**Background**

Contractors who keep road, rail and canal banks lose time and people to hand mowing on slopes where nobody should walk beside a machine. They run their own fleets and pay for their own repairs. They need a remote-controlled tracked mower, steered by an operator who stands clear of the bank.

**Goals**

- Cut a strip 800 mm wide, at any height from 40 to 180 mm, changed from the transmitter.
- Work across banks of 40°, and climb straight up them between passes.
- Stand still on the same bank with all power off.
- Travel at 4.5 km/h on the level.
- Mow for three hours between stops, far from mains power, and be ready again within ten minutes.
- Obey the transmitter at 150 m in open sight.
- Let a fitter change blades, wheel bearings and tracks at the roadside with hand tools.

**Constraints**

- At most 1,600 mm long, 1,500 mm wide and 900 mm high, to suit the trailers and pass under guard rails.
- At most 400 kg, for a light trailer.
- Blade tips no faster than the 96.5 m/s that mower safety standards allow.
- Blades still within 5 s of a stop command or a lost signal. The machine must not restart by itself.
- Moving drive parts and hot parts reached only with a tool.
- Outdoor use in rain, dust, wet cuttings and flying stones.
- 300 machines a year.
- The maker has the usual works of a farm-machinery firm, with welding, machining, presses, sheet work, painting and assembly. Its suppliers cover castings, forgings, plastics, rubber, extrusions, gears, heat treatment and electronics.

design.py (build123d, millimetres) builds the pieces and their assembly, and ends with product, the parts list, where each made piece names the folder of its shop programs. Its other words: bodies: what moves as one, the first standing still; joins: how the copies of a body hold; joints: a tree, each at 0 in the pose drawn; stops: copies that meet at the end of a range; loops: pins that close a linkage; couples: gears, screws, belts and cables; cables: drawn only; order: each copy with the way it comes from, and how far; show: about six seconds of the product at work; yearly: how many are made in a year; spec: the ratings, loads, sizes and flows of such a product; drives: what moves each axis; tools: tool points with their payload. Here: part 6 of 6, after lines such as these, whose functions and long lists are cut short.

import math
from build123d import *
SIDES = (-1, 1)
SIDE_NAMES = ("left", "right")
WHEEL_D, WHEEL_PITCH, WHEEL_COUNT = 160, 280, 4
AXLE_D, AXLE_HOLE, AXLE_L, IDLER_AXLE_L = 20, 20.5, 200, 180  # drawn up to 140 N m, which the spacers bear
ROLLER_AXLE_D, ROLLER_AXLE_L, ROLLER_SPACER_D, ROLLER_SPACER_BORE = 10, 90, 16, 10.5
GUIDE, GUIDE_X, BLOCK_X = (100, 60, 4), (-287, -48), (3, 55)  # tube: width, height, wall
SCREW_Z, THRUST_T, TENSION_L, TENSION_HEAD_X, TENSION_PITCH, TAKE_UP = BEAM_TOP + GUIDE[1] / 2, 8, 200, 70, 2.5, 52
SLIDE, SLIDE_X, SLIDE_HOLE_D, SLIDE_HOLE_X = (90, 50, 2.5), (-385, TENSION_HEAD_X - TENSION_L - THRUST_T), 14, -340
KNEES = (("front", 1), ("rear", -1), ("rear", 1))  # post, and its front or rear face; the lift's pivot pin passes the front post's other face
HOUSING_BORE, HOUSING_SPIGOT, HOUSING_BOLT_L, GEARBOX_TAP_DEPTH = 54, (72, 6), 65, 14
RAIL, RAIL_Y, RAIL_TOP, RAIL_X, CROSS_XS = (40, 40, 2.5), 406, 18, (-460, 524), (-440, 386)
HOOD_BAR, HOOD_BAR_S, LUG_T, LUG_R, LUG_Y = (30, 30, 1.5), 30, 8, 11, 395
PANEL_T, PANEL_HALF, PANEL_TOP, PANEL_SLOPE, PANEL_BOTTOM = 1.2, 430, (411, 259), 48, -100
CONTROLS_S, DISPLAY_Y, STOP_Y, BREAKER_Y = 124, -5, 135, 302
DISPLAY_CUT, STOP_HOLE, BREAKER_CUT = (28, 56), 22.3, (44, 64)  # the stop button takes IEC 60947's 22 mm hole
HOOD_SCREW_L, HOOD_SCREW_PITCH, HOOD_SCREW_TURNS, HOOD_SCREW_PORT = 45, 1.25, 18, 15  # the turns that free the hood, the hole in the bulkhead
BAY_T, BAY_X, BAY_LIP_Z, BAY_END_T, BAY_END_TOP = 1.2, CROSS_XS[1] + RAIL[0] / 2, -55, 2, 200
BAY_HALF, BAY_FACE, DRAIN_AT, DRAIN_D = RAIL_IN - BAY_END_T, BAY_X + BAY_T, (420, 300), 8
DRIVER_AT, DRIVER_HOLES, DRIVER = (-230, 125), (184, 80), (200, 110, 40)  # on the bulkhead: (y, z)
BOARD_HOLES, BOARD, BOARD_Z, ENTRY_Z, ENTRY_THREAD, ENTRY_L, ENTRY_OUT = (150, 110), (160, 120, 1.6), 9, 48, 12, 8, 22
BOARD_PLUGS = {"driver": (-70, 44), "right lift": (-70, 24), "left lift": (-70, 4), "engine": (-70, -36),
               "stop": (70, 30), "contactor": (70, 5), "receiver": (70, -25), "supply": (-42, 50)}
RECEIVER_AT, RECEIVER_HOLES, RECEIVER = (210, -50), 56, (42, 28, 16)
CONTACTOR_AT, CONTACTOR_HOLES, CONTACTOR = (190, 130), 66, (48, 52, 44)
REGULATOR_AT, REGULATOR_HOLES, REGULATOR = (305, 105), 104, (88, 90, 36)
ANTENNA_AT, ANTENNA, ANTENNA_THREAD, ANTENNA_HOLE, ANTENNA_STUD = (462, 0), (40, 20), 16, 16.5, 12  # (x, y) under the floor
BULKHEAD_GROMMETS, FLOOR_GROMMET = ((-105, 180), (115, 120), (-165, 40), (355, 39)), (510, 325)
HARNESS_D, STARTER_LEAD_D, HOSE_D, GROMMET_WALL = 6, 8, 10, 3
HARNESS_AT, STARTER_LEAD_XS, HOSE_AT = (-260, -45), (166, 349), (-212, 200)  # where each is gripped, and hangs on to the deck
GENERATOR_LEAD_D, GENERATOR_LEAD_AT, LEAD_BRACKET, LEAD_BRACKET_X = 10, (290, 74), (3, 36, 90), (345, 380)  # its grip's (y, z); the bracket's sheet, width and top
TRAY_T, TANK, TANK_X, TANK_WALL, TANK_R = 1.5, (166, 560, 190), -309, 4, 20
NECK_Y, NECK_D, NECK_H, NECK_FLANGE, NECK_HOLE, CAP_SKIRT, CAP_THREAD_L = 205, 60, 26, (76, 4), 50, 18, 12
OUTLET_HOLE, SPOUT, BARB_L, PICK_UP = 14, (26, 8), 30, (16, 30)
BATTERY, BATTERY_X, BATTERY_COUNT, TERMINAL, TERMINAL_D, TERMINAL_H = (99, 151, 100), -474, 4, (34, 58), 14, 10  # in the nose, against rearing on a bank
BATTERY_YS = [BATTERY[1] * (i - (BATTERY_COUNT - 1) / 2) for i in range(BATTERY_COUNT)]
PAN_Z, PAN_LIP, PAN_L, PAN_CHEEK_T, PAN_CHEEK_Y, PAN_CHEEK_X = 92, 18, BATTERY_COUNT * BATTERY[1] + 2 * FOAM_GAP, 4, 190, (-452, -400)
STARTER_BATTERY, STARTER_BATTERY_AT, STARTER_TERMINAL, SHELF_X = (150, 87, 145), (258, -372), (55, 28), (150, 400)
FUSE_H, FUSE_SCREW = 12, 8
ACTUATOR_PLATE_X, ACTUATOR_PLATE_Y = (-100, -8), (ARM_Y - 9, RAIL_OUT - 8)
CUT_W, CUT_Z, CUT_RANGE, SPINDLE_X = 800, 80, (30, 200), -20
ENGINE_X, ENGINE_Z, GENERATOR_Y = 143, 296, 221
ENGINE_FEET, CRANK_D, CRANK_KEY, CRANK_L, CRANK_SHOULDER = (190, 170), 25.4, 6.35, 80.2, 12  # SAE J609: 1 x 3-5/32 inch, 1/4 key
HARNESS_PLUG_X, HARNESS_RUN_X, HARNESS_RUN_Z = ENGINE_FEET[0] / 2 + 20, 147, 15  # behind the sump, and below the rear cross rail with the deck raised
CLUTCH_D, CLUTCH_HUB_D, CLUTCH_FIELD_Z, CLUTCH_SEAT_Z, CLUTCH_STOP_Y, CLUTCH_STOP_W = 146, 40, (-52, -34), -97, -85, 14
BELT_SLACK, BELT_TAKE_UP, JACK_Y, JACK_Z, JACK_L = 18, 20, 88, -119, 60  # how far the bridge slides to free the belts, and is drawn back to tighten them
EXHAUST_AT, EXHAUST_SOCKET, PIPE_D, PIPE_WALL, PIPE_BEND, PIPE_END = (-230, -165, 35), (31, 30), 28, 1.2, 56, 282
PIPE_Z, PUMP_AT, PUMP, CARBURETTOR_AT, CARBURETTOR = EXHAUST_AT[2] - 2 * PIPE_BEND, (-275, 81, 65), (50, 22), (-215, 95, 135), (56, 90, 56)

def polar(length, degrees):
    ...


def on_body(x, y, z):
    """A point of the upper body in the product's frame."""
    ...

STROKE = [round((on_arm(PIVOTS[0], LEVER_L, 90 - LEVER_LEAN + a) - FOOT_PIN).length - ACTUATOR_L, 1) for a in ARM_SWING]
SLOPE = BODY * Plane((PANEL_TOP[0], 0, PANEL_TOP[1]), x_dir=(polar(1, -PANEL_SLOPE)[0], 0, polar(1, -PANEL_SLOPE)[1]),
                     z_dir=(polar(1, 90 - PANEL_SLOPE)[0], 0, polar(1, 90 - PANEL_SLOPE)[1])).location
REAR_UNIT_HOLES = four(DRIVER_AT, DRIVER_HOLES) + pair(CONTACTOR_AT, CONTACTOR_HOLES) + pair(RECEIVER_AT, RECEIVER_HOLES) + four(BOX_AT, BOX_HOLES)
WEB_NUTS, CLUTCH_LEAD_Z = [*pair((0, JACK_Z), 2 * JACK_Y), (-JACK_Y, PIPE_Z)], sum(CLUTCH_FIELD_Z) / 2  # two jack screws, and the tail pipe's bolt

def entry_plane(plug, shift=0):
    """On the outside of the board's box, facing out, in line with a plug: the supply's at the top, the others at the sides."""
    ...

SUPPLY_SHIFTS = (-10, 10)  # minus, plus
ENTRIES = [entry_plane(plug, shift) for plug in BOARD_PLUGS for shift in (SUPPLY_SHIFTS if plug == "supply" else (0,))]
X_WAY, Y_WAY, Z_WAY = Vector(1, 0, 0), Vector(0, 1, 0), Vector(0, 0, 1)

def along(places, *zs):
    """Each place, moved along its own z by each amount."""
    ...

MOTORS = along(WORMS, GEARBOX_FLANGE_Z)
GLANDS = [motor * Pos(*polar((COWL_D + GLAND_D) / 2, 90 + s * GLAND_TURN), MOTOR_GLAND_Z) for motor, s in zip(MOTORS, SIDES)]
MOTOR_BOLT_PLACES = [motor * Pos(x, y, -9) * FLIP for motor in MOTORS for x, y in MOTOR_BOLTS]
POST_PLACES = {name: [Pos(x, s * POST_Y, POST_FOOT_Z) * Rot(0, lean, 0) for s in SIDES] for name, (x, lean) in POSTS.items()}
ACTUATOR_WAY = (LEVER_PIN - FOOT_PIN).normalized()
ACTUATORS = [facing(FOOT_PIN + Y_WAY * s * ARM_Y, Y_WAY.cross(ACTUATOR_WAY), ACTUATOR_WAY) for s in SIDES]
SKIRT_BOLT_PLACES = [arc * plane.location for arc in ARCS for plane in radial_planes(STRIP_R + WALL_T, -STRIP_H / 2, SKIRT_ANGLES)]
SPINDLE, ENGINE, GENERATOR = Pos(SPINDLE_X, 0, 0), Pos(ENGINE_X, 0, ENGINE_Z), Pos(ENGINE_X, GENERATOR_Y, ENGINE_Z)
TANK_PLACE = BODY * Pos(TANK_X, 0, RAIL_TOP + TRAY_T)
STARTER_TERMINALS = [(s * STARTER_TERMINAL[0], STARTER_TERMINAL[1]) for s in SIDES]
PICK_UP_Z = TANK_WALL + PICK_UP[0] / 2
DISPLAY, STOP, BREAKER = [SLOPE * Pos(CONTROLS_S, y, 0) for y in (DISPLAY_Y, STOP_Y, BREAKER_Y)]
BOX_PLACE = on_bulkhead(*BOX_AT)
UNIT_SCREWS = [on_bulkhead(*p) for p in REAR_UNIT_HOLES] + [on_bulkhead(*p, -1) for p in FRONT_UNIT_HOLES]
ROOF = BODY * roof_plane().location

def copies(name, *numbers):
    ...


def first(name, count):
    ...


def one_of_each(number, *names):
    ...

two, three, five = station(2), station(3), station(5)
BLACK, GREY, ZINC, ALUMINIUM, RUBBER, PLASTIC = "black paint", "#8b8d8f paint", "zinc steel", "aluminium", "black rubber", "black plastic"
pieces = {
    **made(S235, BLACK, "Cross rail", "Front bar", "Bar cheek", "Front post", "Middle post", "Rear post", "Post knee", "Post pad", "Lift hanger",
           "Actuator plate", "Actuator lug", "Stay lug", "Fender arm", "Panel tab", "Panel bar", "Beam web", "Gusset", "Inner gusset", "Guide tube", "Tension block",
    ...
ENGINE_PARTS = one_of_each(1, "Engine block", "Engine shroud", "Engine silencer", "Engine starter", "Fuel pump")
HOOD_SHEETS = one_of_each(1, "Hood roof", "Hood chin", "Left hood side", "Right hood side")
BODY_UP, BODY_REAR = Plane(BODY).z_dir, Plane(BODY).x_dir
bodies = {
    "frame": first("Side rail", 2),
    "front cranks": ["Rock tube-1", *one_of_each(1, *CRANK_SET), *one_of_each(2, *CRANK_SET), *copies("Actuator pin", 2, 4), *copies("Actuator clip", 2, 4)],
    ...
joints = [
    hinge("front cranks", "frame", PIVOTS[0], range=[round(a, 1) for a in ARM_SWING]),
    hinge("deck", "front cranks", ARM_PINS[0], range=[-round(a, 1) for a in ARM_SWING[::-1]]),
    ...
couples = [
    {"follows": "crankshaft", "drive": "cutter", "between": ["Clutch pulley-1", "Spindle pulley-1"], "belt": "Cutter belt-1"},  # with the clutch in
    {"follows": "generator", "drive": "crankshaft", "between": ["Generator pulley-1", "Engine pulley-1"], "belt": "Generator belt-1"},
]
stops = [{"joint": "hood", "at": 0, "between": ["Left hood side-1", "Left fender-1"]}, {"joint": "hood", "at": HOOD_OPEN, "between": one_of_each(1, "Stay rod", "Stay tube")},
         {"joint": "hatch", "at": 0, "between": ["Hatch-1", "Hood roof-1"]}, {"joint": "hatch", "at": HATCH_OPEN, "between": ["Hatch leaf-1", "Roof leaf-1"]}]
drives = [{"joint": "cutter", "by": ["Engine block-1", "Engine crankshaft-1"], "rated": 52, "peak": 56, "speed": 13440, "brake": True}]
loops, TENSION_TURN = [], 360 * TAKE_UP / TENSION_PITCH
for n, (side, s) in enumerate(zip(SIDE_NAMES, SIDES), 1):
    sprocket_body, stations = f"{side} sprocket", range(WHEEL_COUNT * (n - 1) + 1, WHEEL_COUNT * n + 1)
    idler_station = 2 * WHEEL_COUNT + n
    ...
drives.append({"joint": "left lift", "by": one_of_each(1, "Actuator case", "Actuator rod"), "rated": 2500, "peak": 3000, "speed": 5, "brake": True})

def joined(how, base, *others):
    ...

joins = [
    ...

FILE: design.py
    *joined("weld", "Hood chin-1", *HOOD_SHEETS[2:], *first("Hinge lug", 2), "Hood bar-1"),
    *joined("weld", "Hood bar-1", *HOOD_SHEETS[2:], *first("Stay arm", 2)),
    *joined("press", "Hood roof-1", *first("Leaf clinch nut", 4)),
    *joined("press", "Hatch-1", *first("Leaf clinch nut", 8)[4:]),
]
for n in (1, 2):
    posts, pads = one_of_each(n, "Front post", "Middle post", "Rear post"), three("Post pad", n)
    joins += [
        *joined("weld", f"Side rail-{n}", *posts, *copies("Lift hanger", n, n + 2), *one_of_each(n, "Actuator plate", "Stay lug", "Panel tab", "Bay end"), *three("Fender arm", n)),
        *joined("weld", f"Actuator plate-{n}", f"Actuator lug-{n}"),
        *joined("weld", f"Hinge lug-{n}", f"Hood knuckle-{n}"),
        *joined("crimp", f"Side rail-{n}", *five("Rivet nut", n)),
        *[[post, pad, "weld"] for post, pad in zip(posts, pads)],
        *[[knee, other, "weld"] for knee, (which, _) in zip(three("Post knee", n), KNEES) for other in (f"{which.title()} post-{n}", f"Side rail-{n}")],
        *joined("weld", f"Track beam-{n}", *pads, *two("Gusset", n), *three("Beam web", n), *one_of_each(n, "Drive plate", "Guide tube", "Tension block")),
        *joined("weld", f"Drive plate-{n}", *two("Gusset", n)),
        *joined("weld", f"Inner gusset-{n}", *one_of_each(n, "Drive plate", "Track beam"), pads[-1]),
        *joined("weld", f"Tension block-{n}", *one_of_each(n, "Block plate", "Roller bracket")),
        *joined("weld", f"Block plate-{n}", f"Tension weld nut-{n}"),
        *joined("weld", f"Slide tube-{n}", *one_of_each(n, "Slide plate", "Fork back")),
        *joined("weld", f"Fork back-{n}", *two("Fork cheek", n)),
        *joined("press", f"Idler-{n}", *two("Wheel bearing outer ring", 2 * WHEEL_COUNT + n)),
        *joined("press", f"Carrier roller-{n}", *two("Roller bearing outer ring", n)),
        *joined("press", f"Sprocket shaft-{n}", f"Drive bearing inner ring-{n}"),
    ]
for n in range(1, 5):
    joins += [*joined("weld", f"Crank hub-{n}", f"Lift crank-{n}"), *joined("press", f"Crank hub-{n}", f"Pivot bush-{n}")]
for n in range(1, 2 * WHEEL_COUNT + 1):
    joins += [*joined("weld", f"Wheel hub-{n}", *two("Wheel disc", n)), *joined("press", f"Wheel hub-{n}", *two("Wheel bearing outer ring", n))]


# ---- Order of assembly
def put(names, way=None, travel=60, *then):
    """A step; then are further moves outward, where the way in is not straight."""
    step = {"put": [names] if isinstance(names, str) else list(names)}
    if then:
        return {**step, "path": [list(move) for move in (way * travel, *then)]}
    return step if way is None else {**step, "from": list(way), "travel": travel}


def group(name, way, travel, *steps):
    return [{"group": name, "steps": list(steps)}, put("@" + name, way, travel)]


def rings(kind, number):
    return one_of_each(number, f"{kind} bearing outer ring", f"{kind} bearing inner ring")


def with_bearings(kind, station, spacer, out):
    """A bearing from the inside, then the spacer and the other bearing from the outside."""
    return [put(rings(kind, 2 * station - 1), -out, 20), put(spacer, out, 130), put(rings(kind, 2 * station), out, 20)]


def axis_of(place):
    return Plane(place).z_dir


OUTWARD, ROOF_UP = {1: -Y_WAY, 2: Y_WAY}, axis_of(ROOF)
order = [put(first("Side rail", 2)), put(first("Cross rail", 2), BODY_UP), put(first("Bar cheek", 2), -BODY_UP), put("Front bar-1", -BODY_REAR),
         put(first("Frame knuckle", 4), -BODY_REAR), put(["Tank tray-1", "Battery shelf-1", "Lead bracket-1", *first("Actuator plate", 2), *first("Stay lug", 2)], BODY_UP), put(first("Actuator lug", 2), BODY_UP),
         put(first("Pan cheek", 2), BODY_UP), put("Battery pan-1", BODY_UP), put(first("Tray clinch nut", 8), -BODY_UP, 250),
         put([*first("Lift hanger", 4), "Lift lock-1"], -BODY_UP, 100), put(first("Panel tab", 2), BODY_REAR),
         *group("bay", BODY_REAR, 160, put("Bay-1"), put(first("Bulkhead clinch nut", len(REAR_UNIT_HOLES)), -BODY_REAR, 15),
                put(copies("Bulkhead clinch nut", len(UNIT_SCREWS) - 1, len(UNIT_SCREWS)), BODY_REAR, 15),
                put("Panel weld nut-1", -BODY_REAR, 15), put("Panel bar-1", axis_of(SLOPE)), *[put(f"Bay end-{n}", out) for n, out in OUTWARD.items()])]
for n, out in OUTWARD.items():
    order += [put(one_of_each(n, "Front post", "Middle post", "Rear post") + three("Fender arm", n), out), put(three("Post pad", n), out),
              *[put(knee, -axis_of(POST_PLACES[which][n - 1])) for knee, (which, _) in zip(three("Post knee", n), KNEES)],
              *group(f"track frame {n}", out, 60, put(f"Track beam-{n}"), put(three("Beam web", n), -Z_WAY, 130), put(one_of_each(n, "Drive plate", "Guide tube", "Tension block"), Z_WAY), put(two("Gusset", n), Z_WAY),
                     put(one_of_each(n, "Block plate", "Roller bracket"), Z_WAY, 70), put(f"Tension weld nut-{n}", Z_WAY)),
              put(f"Inner gusset-{n}", Z_WAY)]

order += group("rock shaft", -BODY_UP, 220, put("Rock tube-1"),
               *[put(f"{name}-{n}", out) for name in ("Crank hub", "Lift crank", "Pivot bush") for n, out in OUTWARD.items()])
for n, out in OUTWARD.items():
    rear = n + 2
    order += [put(copies("Pivot pin", n, rear), out, 52), put(two("Pivot screw, thread lock", n) + two("Pivot screw, thread lock", rear), out, 16),
              *group(f"rear crank {n}", -out, 60, put(f"Crank hub-{rear}"), put(f"Lift crank-{rear}", out), put(f"Pivot bush-{rear}", out)),
              put(f"End washer-{n}", -out, 20), put(f"End bolt, thread lock-{n}", -out, 30),
              put(copies("Tie spacer", n, rear), Z_WAY, 200),
              *group(f"tie rod {n}", Z_WAY, 200, put(f"Tie rod-{n}"), put(f"Tie jam nut-{2 * n - 1}", -BODY_REAR, 30), put(f"Tie jam nut-{2 * n}", BODY_REAR, 30),
                     put([f"Rod end-{2 * n - 1}", f"Rod end ball-{n}"], -BODY_REAR, 30), put([f"Rod end-{2 * n}", f"Rod end ball-{rear}"], BODY_REAR, 30)),
              put(copies("Tie bolt", n, rear), out, 68), put(copies("Tie lock nut", n, rear), -out, 22),
              put(one_of_each(n, "Actuator case", "Actuator rod"), Y_WAY.cross(ACTUATOR_WAY)), put(two("Actuator pin", n), out, 30), put(two("Actuator clip", n), -X_WAY, 16)]

for n, out in OUTWARD.items():
    stations, idler_station, motor_up = range(WHEEL_COUNT * (n - 1) + 1, WHEEL_COUNT * n + 1), 2 * WHEEL_COUNT + n, axis_of(MOTORS[n - 1])
    order += [
        put(f"Tension screw-{n}", X_WAY, BLOCK_X[1] + 2 - SLIDE_X[1] - THRUST_T, out * 150), put(f"Tension jam nut-{n}", -X_WAY, 280),
        *group(f"slide {n}", -X_WAY, 200, put(f"Slide tube-{n}"), put(f"Slide plate-{n}", X_WAY), put(f"Fork back-{n}", -X_WAY), put(two("Fork cheek", n), -X_WAY),
               put(f"Fork washer-{n}", out, 15), put(f"Fork bolt-{n}", out, 25), put(f"Fork lock nut-{n}", -out, 18, Z_WAY * 100)),
        *group(f"idler {n}", -X_WAY, 150, put(f"Idler-{n}"), *with_bearings("Wheel", idler_station, f"Idler bearing spacer-{n}", out)),
        put(two("Idler spacer", n), -X_WAY), put(f"Idler axle-{n}", -out, IDLER_AXLE_L + 5), put(f"Axle washer-{idler_station}", out, 40), put(f"Idler lock nut-{n}", out, 40),
        *group(f"roller {n}", Z_WAY, 80, put(f"Carrier roller-{n}"), *with_bearings("Roller", n, f"Roller bearing spacer-{n}", out),
               put(f"Roller spacer-{2 * n - 1}", -out), put(f"Roller spacer-{2 * n}", out)),
        put(f"Roller axle-{n}", out, ROLLER_AXLE_L + 5), put(f"Roller lock nut-{n}", -out, 18),
        *group(f"drive {n}", -out, 100, put(f"Sprocket shaft-{n}"), put(rings("Drive", n), -out, 200), put(f"Drive housing-{n}", -out, 200), put(f"Gearbox key-{n}", X_WAY, 15),
               put([*one_of_each(n, "Gearbox case", "Worm wheel", "Worm", "Worm foot bearing", "Worm head bearing"), *two("Gearbox output bearing", n), *two("Gearbox seal", n)], -out, 150),
               put(f"Shaft washer-{n}", -out, 30), put(f"Shaft lock nut-{n}", -out, 30),
               put([*one_of_each(n, "Motor housing", "Motor stator", "Motor rotor", "Motor brake", "Brake disc", "Motor cowl", "Motor gland"), *two("Motor bearing", n),
                    *copies("Cowl screw", *range(4 * n - 3, 4 * n + 1))], motor_up),
               *[put(f"Motor bolt, thread lock-{k}", -motor_up, 21, Y_WAY * (MOTOR_BOLT_PLACES[k - 1].position.Y - MOTORS[n - 1].position.Y))
                 for k in range(4 * n - 3, 4 * n + 1)]),
        put(copies("Housing screw, thread lock", *range(4 * n - 3, 4 * n + 1)), out, HOUSING_BOLT_L + 5),
        put(f"Sprocket key-{n}", X_WAY, 15), put(f"Sprocket-{n}", out, 51, X_WAY * 250), put(f"Sprocket washer-{n}", out, 20), put(f"Sprocket screw, thread lock-{n}", out, 30)]
    for k in stations:
        order += [*group(f"road wheel {k}", -Z_WAY, 150, put(f"Wheel hub-{k}"), put(f"Wheel disc-{2 * k - 1}", -out), put(f"Wheel disc-{2 * k}", out),
                         *with_bearings("Wheel", k, f"Wheel bearing spacer-{k}", out), put(f"Wheel spacer-{2 * k - 1}", -out), put(f"Wheel spacer-{2 * k}", out)),
                  put(f"Wheel axle-{k}", -out, AXLE_L + 5), put(f"Axle washer-{k}", out, 40), put(f"Wheel lock nut-{k}", out, 40)]
    order.append({"put": [f"Track-{n}"], "in_place": "wound"})  # endless: it is worked over the wheels with the idler run back

order += [
    put("Lift pin-1", Y_WAY, 40),
    {"group": "spindle", "steps": [
        put("Spindle housing-1"), put(rings("Spindle", 1), -Z_WAY, 20), put("Spindle-1", Z_WAY, 110), put(rings("Spindle", 2), Z_WAY), put(["Spindle key-1", "Pulley key-1"], X_WAY, 15),
        put("Spindle pulley-1", Z_WAY), put("End washer-4", Z_WAY, 20), put("End bolt, thread lock-4", Z_WAY, 30)]},
    {"group": "power unit", "steps": [
        put("Engine bridge-1"), *group("bridge web", X_WAY, 30, put("Bridge web-1"), put(first("Bridge weld nut", 3), -X_WAY, 15)),
        put("Generator outrigger-1", Y_WAY), put("Clutch stop-1", -Z_WAY, 140), put("Clutch lead relief grommet-1", X_WAY, 12),
        put([*ENGINE_PARTS, "Engine crankshaft-1"], Z_WAY, 100), put(first("Engine bolt, thread lock", 4), -Z_WAY, 160),
        put(first("Generator bolt", 2), -Z_WAY, 100), put(["Generator stator-1", "Generator rotor-1"], Z_WAY),
        put(first("Generator washer", 2), Z_WAY, 130), put(first("Generator lock nut", 2), Z_WAY, 130),
        put(["Engine pulley-1", "Generator pulley-1"], -Z_WAY, 130), put("End washer-5", -Z_WAY, 50), put("End bolt, thread lock-5", -Z_WAY, 70),
        {"put": ["Generator belt-1"], "in_place": "wound"},  # the belts are endless, and go on slack with the generator swung in and the bridge forward
        put(["Clutch field-1", "Clutch pulley-1"], -Z_WAY, 110), put("Clutch washer-1", -Z_WAY, 40), put("Clutch bolt, thread lock-1", -Z_WAY, 80),
        put("Pipe clamp-1", -Z_WAY, 30), {"group": "tail pipe", "steps": [put("Tail pipe-1"), put("Pipe bracket-1", X_WAY, 180)]},
        put("@tail pipe", -Z_WAY, EXHAUST_SOCKET[1] + 2, Y_WAY * -150), put("Pipe bolt, thread lock-1", X_WAY, 20)]},
    {"group": "blade bar", "steps": [
        put("Blade carrier-1"), put("Blade hub-1", Z_WAY), put(first("Carrier bolt, thread lock", 4), -Z_WAY, 25),
        put(first("Blade", 2), -Z_WAY, 20), put(first("Blade bush", 2), -Z_WAY, 20), put(first("Blade bolt", 2), -Z_WAY, 45),
        put(first("Blade washer", 2), Z_WAY, 30), put(copies("Link lock nut", 5, 6), Z_WAY, 25)]},
    *group("deck", -Z_WAY, 450, put("Deck top-1"), put(first("Deck rim", 2) + first("Deck weld nut", 4), -Z_WAY), put(first("Deck side", 2), -Z_WAY), put(first("Deck rail", 2), Z_WAY),
           put([*first("Deck rib", 2), "Rear rib-1"], Z_WAY), put([*first("Engine bearer", 2), "Spindle plate-1"], Z_WAY),
           *[put(f"{name}-{n}", X_WAY * way, 20) for name in ("Skirt", "Skirt strip") for n, way in enumerate(SIDES, 1)],
           *[put(f"{name}-{n}", axis_of(place) * way, 25) for n, place in enumerate(SKIRT_BOLT_PLACES, 1) for name, way in (("Skirt bolt", 1), ("Skirt lock nut", -1))],
           put("@spindle", Z_WAY, 80), put(first("Spindle housing bolt, thread lock", 4), -Z_WAY, 25),
           put("@power unit", Z_WAY, 100), {"put": first("Cutter belt", 3), "in_place": "wound"}, put(first("Jack screw, nylon patch", 2), X_WAY, JACK_L + 5),
           put(first("Bridge washer", 4), Z_WAY, 20), put(copies("Bridge bolt, thread lock", 1, 3), Z_WAY, 95, Y_WAY * -250),
           put(copies("Bridge bolt, thread lock", 2, 4), Z_WAY, 45, Y_WAY * 180),
           put("@blade bar", -Z_WAY), put("End washer-3", -Z_WAY, 20), put("End bolt, thread lock-3", -Z_WAY, 30)),
]
for n, out in OUTWARD.items():
    order += [put(copies("Link washer", n, n + 2), X_WAY), put(copies("Link bush", n, n + 2), out, 14),
              put(copies("Link bolt", n, n + 2), out, 68, Z_WAY * -250), put(f"Link lock nut-{n}", -out, 22, X_WAY * -550),
              put(f"Link lock nut-{n + 2}", -out, 21, Z_WAY * 500 if n == 2 else Vector(500, 150, 0))]

order += [
    put([*first("Side pad", 2 * BATTERY_COUNT), *two("End pad", 2)], BODY_UP, 40),
    *group("tank", BODY_UP, 60, put("Fuel tank-1"), put("Filler neck-1", BODY_UP, 20), put(["Fuel pick-up-1", "Tank outlet-1"], BODY_UP, 230), put("Filler cap-1", BODY_UP, 25)),
    put(["Hose relief grommet-1", *first("Starter lead relief grommet", 2)], BODY_UP, 220), put("Starter battery-1", BODY_UP), put("Terminal fuse-1", BODY_UP, 20),
    *group("starter strap", BODY_UP, 200, put("Battery strap-1"), put("Strap pad-1", -BODY_UP, 150)),
    *[step for n in (1, 2) for step in group(f"tank strap {n}", BODY_UP, 200, put(f"Tank strap-{n}"), put([f"Strap pad-{BATTERY_COUNT + 1 + n}", *two("Side pad", BATTERY_COUNT + n)], Y_WAY, 40))],
    put(first("Strap screw, thread lock", 6), BODY_UP, 12),
    put("Antenna-1", -BODY_UP, 20), put("Antenna nut-1", BODY_UP, 20),
    put([*first("Grommet", len(BULKHEAD_GROMMETS)), "Harness relief grommet-1"], BODY_REAR, 12),
    put("Generator lead relief grommet-1", -BODY_REAR, 12),
    put(first("Grommet", len(BULKHEAD_GROMMETS) + 2)[-2:], BODY_UP, 12),
    *group("board box", BODY_REAR, 30, put("Board box-1"), put("Control board-1", BODY_REAR), put(first("Board screw, nylon patch", 4), BODY_REAR, 60),
           *[put(f"Cable gland-{n}", axis_of(BOX_PLACE * entry.location), 12) for n, entry in enumerate(ENTRIES, 1)],
           put("Box lid-1", BODY_REAR, 20), put(first("Lid screw, nylon patch", 4), BODY_REAR, 20)),
    put(one_of_each(1, "Motor driver", "Contactor", "Radio receiver"), BODY_REAR, 30), put("Charge regulator-1", BODY_UP, 40, BODY_REAR * -60),  # over the lead's bracket
    put(first("Unit screw, nylon patch", len(REAR_UNIT_HOLES)), BODY_REAR, 12),
    put(copies("Unit screw, nylon patch", len(UNIT_SCREWS) - 1, len(UNIT_SCREWS)), -BODY_REAR, 12, BODY_UP * 300),
    *[put(battery, BODY_UP, 150) for battery in first("Travel battery", BATTERY_COUNT)], put("Travel fuse-1", BODY_UP, 20),
    *group("travel strap", BODY_UP, 150, put("Travel battery strap-1"), put([*first("Strap pad", BATTERY_COUNT + 1)[1:], *first("End pad", 2)], BODY_REAR, 40)),
    put(copies("Strap screw, thread lock", 7, 8), BODY_UP, 150),
    *[step for n, (side, out) in enumerate(zip(("Left", "Right"), OUTWARD.values()), 1) for step in (
        put(five("Rivet nut", n), out, 20), put(f"{side} fender-1", BODY_UP), put(five("Fender screw, thread lock", n), out, 20))],
    {"group": "hatch", "steps": [
        put("Hatch-1"), put(first("Leaf clinch nut", 8)[4:], -ROOF_UP, 15), put(["Latch body-1", "Latch spindle-1"], ROOF_UP, 25), put("Latch nut-1", -ROOF_UP, 25)]},
    {"group": "hood", "steps": [
        put("Hood roof-1"), put(first("Hood hasp", 2), -ROOF_UP), put(first("Leaf clinch nut", 4), -ROOF_UP, 15), put("Hood chin-1", -BODY_UP), put("Hood bar-1", BODY_UP, 20, BODY_REAR * 1000),
        put(first("Stay arm", 2), BODY_REAR, 1000), put("Left hood side-1", -Y_WAY), put("Right hood side-1", Y_WAY), put(first("Hinge lug", 2), -BODY_UP), put(first("Hood knuckle", 2), -BODY_UP),
        put("@hatch", ROOF_UP, 30), *[put(one_of_each(n, "Roof leaf", "Hatch leaf"), ROOF_UP, 20) for n in (1, 2)], put(first("Leaf screw, nylon patch", 8), ROOF_UP, 12),
        put("Latch cam-1", -ROOF_UP, 20), put("Cam screw, nylon patch-1", -ROOF_UP, 12)]},
    put("@hood", BODY_UP, 5, BODY_REAR * -100, BODY_UP * 350),
    *[put(f"Hinge pin-{n}", out, 70) for n, out in OUTWARD.items()], put(first("Hinge clip", 2), X_WAY, 16),
    *[put([*one_of_each(n, "Stay tube", "Stay rod"), *two("Stay stud", n)], out, LUG_T + 1, BODY_UP * 135, BODY_REAR * 1000) for n, out in OUTWARD.items()],
    *group("control panel", BODY_REAR, 160, put("Control panel-1"), put("Charge display-1", axis_of(SLOPE)), put(["Main breaker-1", "Breaker handle-1"], axis_of(SLOPE)),
           put(["Emergency stop button-1", "Stop button cap-1"], axis_of(SLOPE)), put("Stop button nut-1", -axis_of(SLOPE), 45)),
    put("Panel screw, nylon patch-1", axis_of(SLOPE), 14), put(first("Hood screw, nylon patch", 2), axis_of(SLOPE), HOOD_SCREW_L + 2),
    put("Vent panel-1", BODY_UP, 240), put(copies("Panel screw, nylon patch", 2, 3, 4), BODY_REAR, 12),
]


# ---- Cables
def lead(d, finish, *corners):
    """A cable from corner to corner, each (body, point), bent to 3.2 diameters' radius; between two bodies it hangs free."""
    points, through = [Vector(p) for _, p in corners], []
    ways = [(b - a).normalized() for a, b in zip(points, points[1:])]
    for i, ((body, _), p, a, b) in enumerate(zip(corners, points, ways[:1] + ways, ways + ways[-1:])):
        back = 3.2 * d * math.tan(math.radians(a.get_angle(b)) / 2)
        through += [[body, list(p - a * back), list(a)]] + [[body, list(p + b * back), list(b)]] * (back > 0.5)
    return {"d": d, "finish": finish, "through": through}


def framed(*points):
    return [("frame", on_body(*p)) for p in points]


def on_deck(*points):
    return [("deck", p) for p in points]


def from_plug(plug, shift=0):
    """The first three corners of a lead that rises from one of the board's plugs and leaves the box by its gland."""
    (u, v), outside = BOARD_PLUGS[plug], entry_plane(plug, shift).offset(ENTRY_OUT + 20).origin
    return [("frame", (BOX_PLACE * Pos(p)).position) for p in ((u + shift / 4, v, BOARD_Z + BOARD[2]), (u + shift, v, ENTRY_Z), outside)]


def through_bulkhead(grommet, angle, start, end):
    """Two corners on either side of a grommet, at that angle round its bore."""
    y, z = Vector(BULKHEAD_GROMMETS[grommet]).X + polar(7, angle)[0], Vector(BULKHEAD_GROMMETS[grommet]).Y + polar(7, angle)[1]
    return framed((start, y, z), (end, y, z))


RED, ORANGE = "#b3161b rubber", "#e2532b rubber"
POST_X, POST_TOP = BATTERY_X + TERMINAL[0], PAN_Z + TRAY_T + BATTERY[2] + TERMINAL_H
MINUS_Y, PLUS_Y, ENTRY_X = BATTERY_YS[0] - TERMINAL[1], BATTERY_YS[-1] + TERMINAL[1], BAY_FACE + ENTRY_Z
DRIVER_FACE, DRIVER_SIDE, DRIVER_FOOT = BAY_FACE + DRIVER[2], DRIVER_AT[0] + DRIVER[0] / 2 - 18, DRIVER_AT[1] - DRIVER[1] / 2
CONTACTOR_SIDES, REGULATOR_SIDE = [CONTACTOR_AT[0] + s * CONTACTOR[0] / 2 for s in SIDES], REGULATOR_AT[0] - REGULATOR[0] / 2
STARTER_PLUS, STARTER_MINUS = [(STARTER_BATTERY_AT[0] + x, STARTER_BATTERY_AT[1] + y) for x, y in STARTER_TERMINALS]
STARTER_TOP, BREAKER_SIDE, SPOUT_Z = RAIL_TOP + TRAY_T + STARTER_BATTERY[2] + TERMINAL_H, BREAKER_Y - BREAKER_CUT[1] / 2, RAIL_TOP + TRAY_T + TANK[2] + SPOUT[1]


def behind(unit, *depths, v=0):
    return [("frame", (unit * Pos(0, v, -depth)).position) for depth in depths]


def in_tank(*points):
    return [("frame", (TANK_PLACE * Pos(p)).position) for p in points]


def on_engine(*points):
    return on_deck(*[ENGINE.position + Vector(p) for p in points])


def along_rail(y):
    """The corners of a travel battery's lead that lies on the right rail, and steps over the actuator's plate."""
    low, (front, rear) = RAIL_TOP + 4, ACTUATOR_PLATE_X
    return framed((front - 32, y, low), (front - 5, y, low + LUG_T + 0.5), (rear + 5, y, low + LUG_T + 0.5), (rear + 32, y, low))


def motor_lead(n, s, *inside):
    x, y = FLOOR_GROMMET
    return lead(10, ORANGE, *framed(*inside, (x, s * y, inside[-1][2]), (x, s * y, -200)), *[("frame", place.position) for place in along([GLANDS[n]], -14, 0)])


def starter_lead(n, terminal, *to_engine):
    """From the side of a battery post, down through its grommet in the shelf, and in a hanging loop to the engine."""
    (x, y), drop, z = terminal, STARTER_LEAD_XS[n], STARTER_TOP - 4
    return lead(STARTER_LEAD_D, RUBBER, *framed((x + SIDES[n] * TERMINAL_D / 2, y, z), (drop, y, z), (drop, y, -30)), *on_deck(*to_engine))


def lift_lead(n, s, rail_y, *route):
    inlet = [(f"{SIDE_NAMES[n]} actuator", (ACTUATORS[n] * Pos(47, -s * y, 44)).position) for y in (44, 22)]
    return lead(6, RUBBER, *route, *framed((130, s * rail_y, 22), (25, s * rail_y, 22)), *inlet)


# Rails. 48 V travel: four 12 V 14 Ah blocks and the 2.5 kW generator (55 A at most through its regulator, which joins between contactor and
#   driver); 80 A steady, 140 A peak, on 16 mm2, through the 150 A terminal fuse, one pole of the 100 A breaker and the 150 A contactor to
#   the driver. The return runs through the regulator's shunt, by which it holds the blocks' charge to 4 A. Each motor takes 40 A, 70 A peak,
#   on an orange lead of 3 x 6 mm2 with five cores for its Hall sensors and two for its brake (0.4 A, from the driver's brake output): at
#   standstill, or with the driver dead, springs apply the brakes. The gauge hangs on the driver's fused pins.
# 12 V: the starter battery, charged by the engine; 150 A to the starter on 16 mm2, and 17 A at most through the 25 A terminal fuse and the
#   breaker's other pole to the control board and its 20 A fuse. Its 30 A master relay feeds the two 30 A relays of the lift (two actuators
#   of 4.2 A, five cores each with the potentiometer's), the relay of the starter's solenoid (3 A) and the blade clutch (4.2 A, by a
#   transistor). The engine's harness has four cores: solenoid, ignition and the clutch's pair.
# The stop button feeds every relay coil and the contactor's (0.5 A). Pressed, it drops contactor and master relay, so that the brakes of
#   tracks and cutter come on and lift and starter stop, and it earths the ignition. The master relay holds itself in, and the contactor with
#   it: both stay out when the button is released, until the processor, which reads button and relay, is reset from the transmitter with the
#   sticks at rest. Loss of signal drops them too.
# 5 V, 0.1 A: the board's regulator, for its processor, the receiver and the potentiometers. Two pulse lines command the driver.
# Cable lugs and their rubber boots, plugs' housings, ties, hose clips and the hand-held transmitter are not drawn
cables = [
    *[lead(8, RED, *framed(*[(POST_X, y + s * (TERMINAL[1] + TERMINAL_D / 2), POST_TOP - 4) for y, s in ((a, 1), (b, -1))])) for a, b in zip(BATTERY_YS, BATTERY_YS[1:])],
    lead(8, RUBBER, *framed((POST_X + TERMINAL_D / 2, MINUS_Y, POST_TOP - 4), (-406, MINUS_Y, POST_TOP - 4), (-406, 345, POST_TOP - 4), (-432, 345, 120), (-432, 345, 22), (-432, 404, 22)),
         *along_rail(404), *framed((215, 404, 22), (255, 404, 45), (305, 335, 74), (BAY_X - REGULATOR[2], 335, 74))),
    lead(8, RED, *framed((POST_X, PLUS_Y + 8, POST_TOP + 6), (POST_X, 357, POST_TOP + 6), (-446, 357, 22), (-446, 413, 22)), *along_rail(413),
         *framed((275, 413, 22), (320, 413, 39), (345, *BULKHEAD_GROMMETS[3]), (440, *BULKHEAD_GROMMETS[3])), *behind(BREAKER, 95, 55, v=15)),
    lead(8, RED, *framed((462, BREAKER_SIDE, 138), (462, 256, 138), (438, 228, 138), (438, CONTACTOR_SIDES[1], 138))),
    lead(8, RED, *framed((432, CONTACTOR_SIDES[0], 146), (432, DRIVER_SIDE, 146))),
    motor_lead(0, -1, (428, -300, DRIVER_FOOT), (428, -300, 10)),
    motor_lead(1, 1, (428, -225, DRIVER_FOOT), (428, -225, 10), (505, -215, 10), (505, -140, -50)),
    lead(6, RED, *framed((380, REGULATOR_SIDE, 127)), *through_bulkhead(1, 90, 380, 432), *framed((432, CONTACTOR_SIDES[0], 127))),
    lead(8, RUBBER, *framed((380, REGULATOR_SIDE, 113)), *through_bulkhead(1, -90, 380, 436), *framed((436, DRIVER_SIDE, 113))),
    lead(GENERATOR_LEAD_D, RUBBER, *on_engine((0, GENERATOR_Y, 115), (0, GENERATOR_Y, 175)),
         *framed((225, GENERATOR_LEAD_AT[0], 185), (315, *GENERATOR_LEAD_AT), (BAY_X - REGULATOR[2], *GENERATOR_LEAD_AT))),
    lead(3, RUBBER, *behind(DISPLAY, 24, 42), *framed((464, -190, 88), (DRIVER_FACE, -190, 88))),
    lead(4, RUBBER, *from_plug("driver"), *framed((470, -165, 82), (DRIVER_FACE, -165, 82))),
    lead(3, RUBBER, *from_plug("receiver"), *framed((ENTRY_X, *RECEIVER_AT), (BAY_FACE + RECEIVER[2], *RECEIVER_AT))),
    lead(3, RUBBER, *framed((417, RECEIVER_AT[0], RECEIVER_AT[1] - RECEIVER[1] / 2), (417, RECEIVER_AT[0], -76), (*ANTENNA_AT, -76), (*ANTENNA_AT, PANEL_BOTTOM + ANTENNA_STUD))),
    lead(4, RUBBER, *from_plug("stop"), *framed((ENTRY_X, 150, 95)), *behind(STOP, 60, 42)),
    lead(3, RUBBER, *from_plug("contactor"), *framed((ENTRY_X, CONTACTOR_AT[0], 25), (440, CONTACTOR_AT[0], 60), (440, CONTACTOR_AT[0], CONTACTOR_AT[1] - CONTACTOR[1] / 2))),
    lead(4, RED, *framed((459, BREAKER_SIDE, 156), (459, 245, 156), (459, 215, 187)), *through_bulkhead(0, 90, 459, 386),
         *framed((386, -290, 204), (*STARTER_PLUS, 215), (*STARTER_PLUS, STARTER_TOP + FUSE_H))),
    lead(4, RED, *from_plug("supply", SUPPLY_SHIFTS[1]), *framed((ENTRY_X, -22, 170), (466, 60, 170), (466, BREAKER_SIDE, 168))),
    lead(4, RUBBER, *from_plug("supply", SUPPLY_SHIFTS[0]), *framed((ENTRY_X, -42, 173)), *through_bulkhead(0, -90, 450, 390),
         *framed((390, -300, 190), (*STARTER_MINUS, 198), (*STARTER_MINUS, STARTER_TOP))),
    lead(HARNESS_D, RUBBER, *from_plug("engine"), *framed((ENTRY_X, *HARNESS_AT), (350, *HARNESS_AT)),
         *on_engine((HARNESS_RUN_X, -215, HARNESS_RUN_Z), (HARNESS_RUN_X, -20, HARNESS_RUN_Z), (HARNESS_PLUG_X, -20, HARNESS_RUN_Z))),
    lead(HARNESS_D, RUBBER, *on_engine((HARNESS_PLUG_X, 0, HARNESS_RUN_Z), (HARNESS_RUN_X, 0, HARNESS_RUN_Z),  # the harness's branch to the clutch
                                       (HARNESS_RUN_X, 0, CLUTCH_LEAD_Z), (CLUTCH_D / 2, 0, CLUTCH_LEAD_Z))),
    lift_lead(0, -1, 412, *from_plug("left lift"), *through_bulkhead(2, -90, ENTRY_X, 376), *framed((376, -312, 30), (175, -312, 30), (146, -320, 64), (146, -395, 64))),
    lift_lead(1, 1, 394, *from_plug("right lift"), *through_bulkhead(2, 90, ENTRY_X, 382), *framed((386, -100, 22), (386, 394, 22))),
    starter_lead(0, STARTER_PLUS, (130, -310, 260), (170, -262, 215), (195, -240, 350), (223, -175, 350), (223, -175, ENGINE_Z + 120)),
    starter_lead(1, STARTER_MINUS, (290, -305, 260), (255, -262, 225), (228, -205, 317), (228, -ENGINE_FEET[1] / 2 - 22, 317)),

    # Fuel: from the pick-up to the tank's outlet, on to the pump and up to the carburettor; the thin hose brings the pump its pulses
    lead(8, "yellow rubber", *in_tank((0, NECK_Y - PICK_UP[1] / 2, PICK_UP_Z), (0, 120, PICK_UP_Z), (0, 0, 100), (0, 0, TANK[2] - BARB_L))),
    lead(HOSE_D, RUBBER, *framed((TANK_X + SPOUT[0], 0, SPOUT_Z), (HOSE_AT[0], 0, SPOUT_Z), (*HOSE_AT, SPOUT_Z), (*HOSE_AT, -15)),
         *on_engine((-308, 205, -10), (PUMP_AT[0], 135, -10), (PUMP_AT[0], 135, PUMP_AT[2]), (PUMP_AT[0], PUMP_AT[1] + PUMP[1] / 2, PUMP_AT[2]))),
    lead(HOSE_D, RUBBER, *on_engine((*PUMP_AT[:2], PUMP_AT[2] + PUMP[0] / 2), (*PUMP_AT[:2], CARBURETTOR_AT[2]), (CARBURETTOR_AT[0] - CARBURETTOR[0] / 2, PUMP_AT[1], CARBURETTOR_AT[2]))),
    lead(6, RUBBER, *on_engine((PUMP_AT[0] - PUMP[0] / 2, *PUMP_AT[1:]), (-322, *PUMP_AT[1:]), (-322, PUMP_AT[1], 110), (-322, 60.4, 110))),
]

product = {
    "name": "Radio-controlled crawler mower, 800 mm cut",
    "yearly": 300,
    "pieces": pieces, "bodies": bodies, "joins": joins, "joints": joints, "stops": stops, "loops": loops, "couples": couples,
    "drives": drives, "cables": cables, "order": order,
    "tools": [{"on": "Blade carrier-1", "at": [SPINDLE_X, 0, CUT_Z], "payload_kg": 0}],
    "show": [{"move": {"left lift": STROKE[1]}, "seconds": 1.5},
             {"move": {"left lift": 0, "cutter": 720}, "seconds": 1.5},
             {"move": {"left sprocket": 360, "right sprocket": 360, "cutter": 3600}, "seconds": 2, "steady": True},
             {"move": {"left sprocket": 180, "right sprocket": 540, "cutter": 5040}, "seconds": 1, "steady": True}],
    "spec": {"size": [1420, 1320, 760], "grams": 287000, "volts": 48,
             "flows": [{"of": "petrol", "bar": 0, "bore": 5, "in": list((TANK_PLACE * Pos(0, NECK_Y, TANK[2] + NECK_H - 4)).position),
                        "out": list((TANK_PLACE * Pos(SPOUT[0] - 2, 0, TANK[2] + SPOUT[1])).position)}]},
}
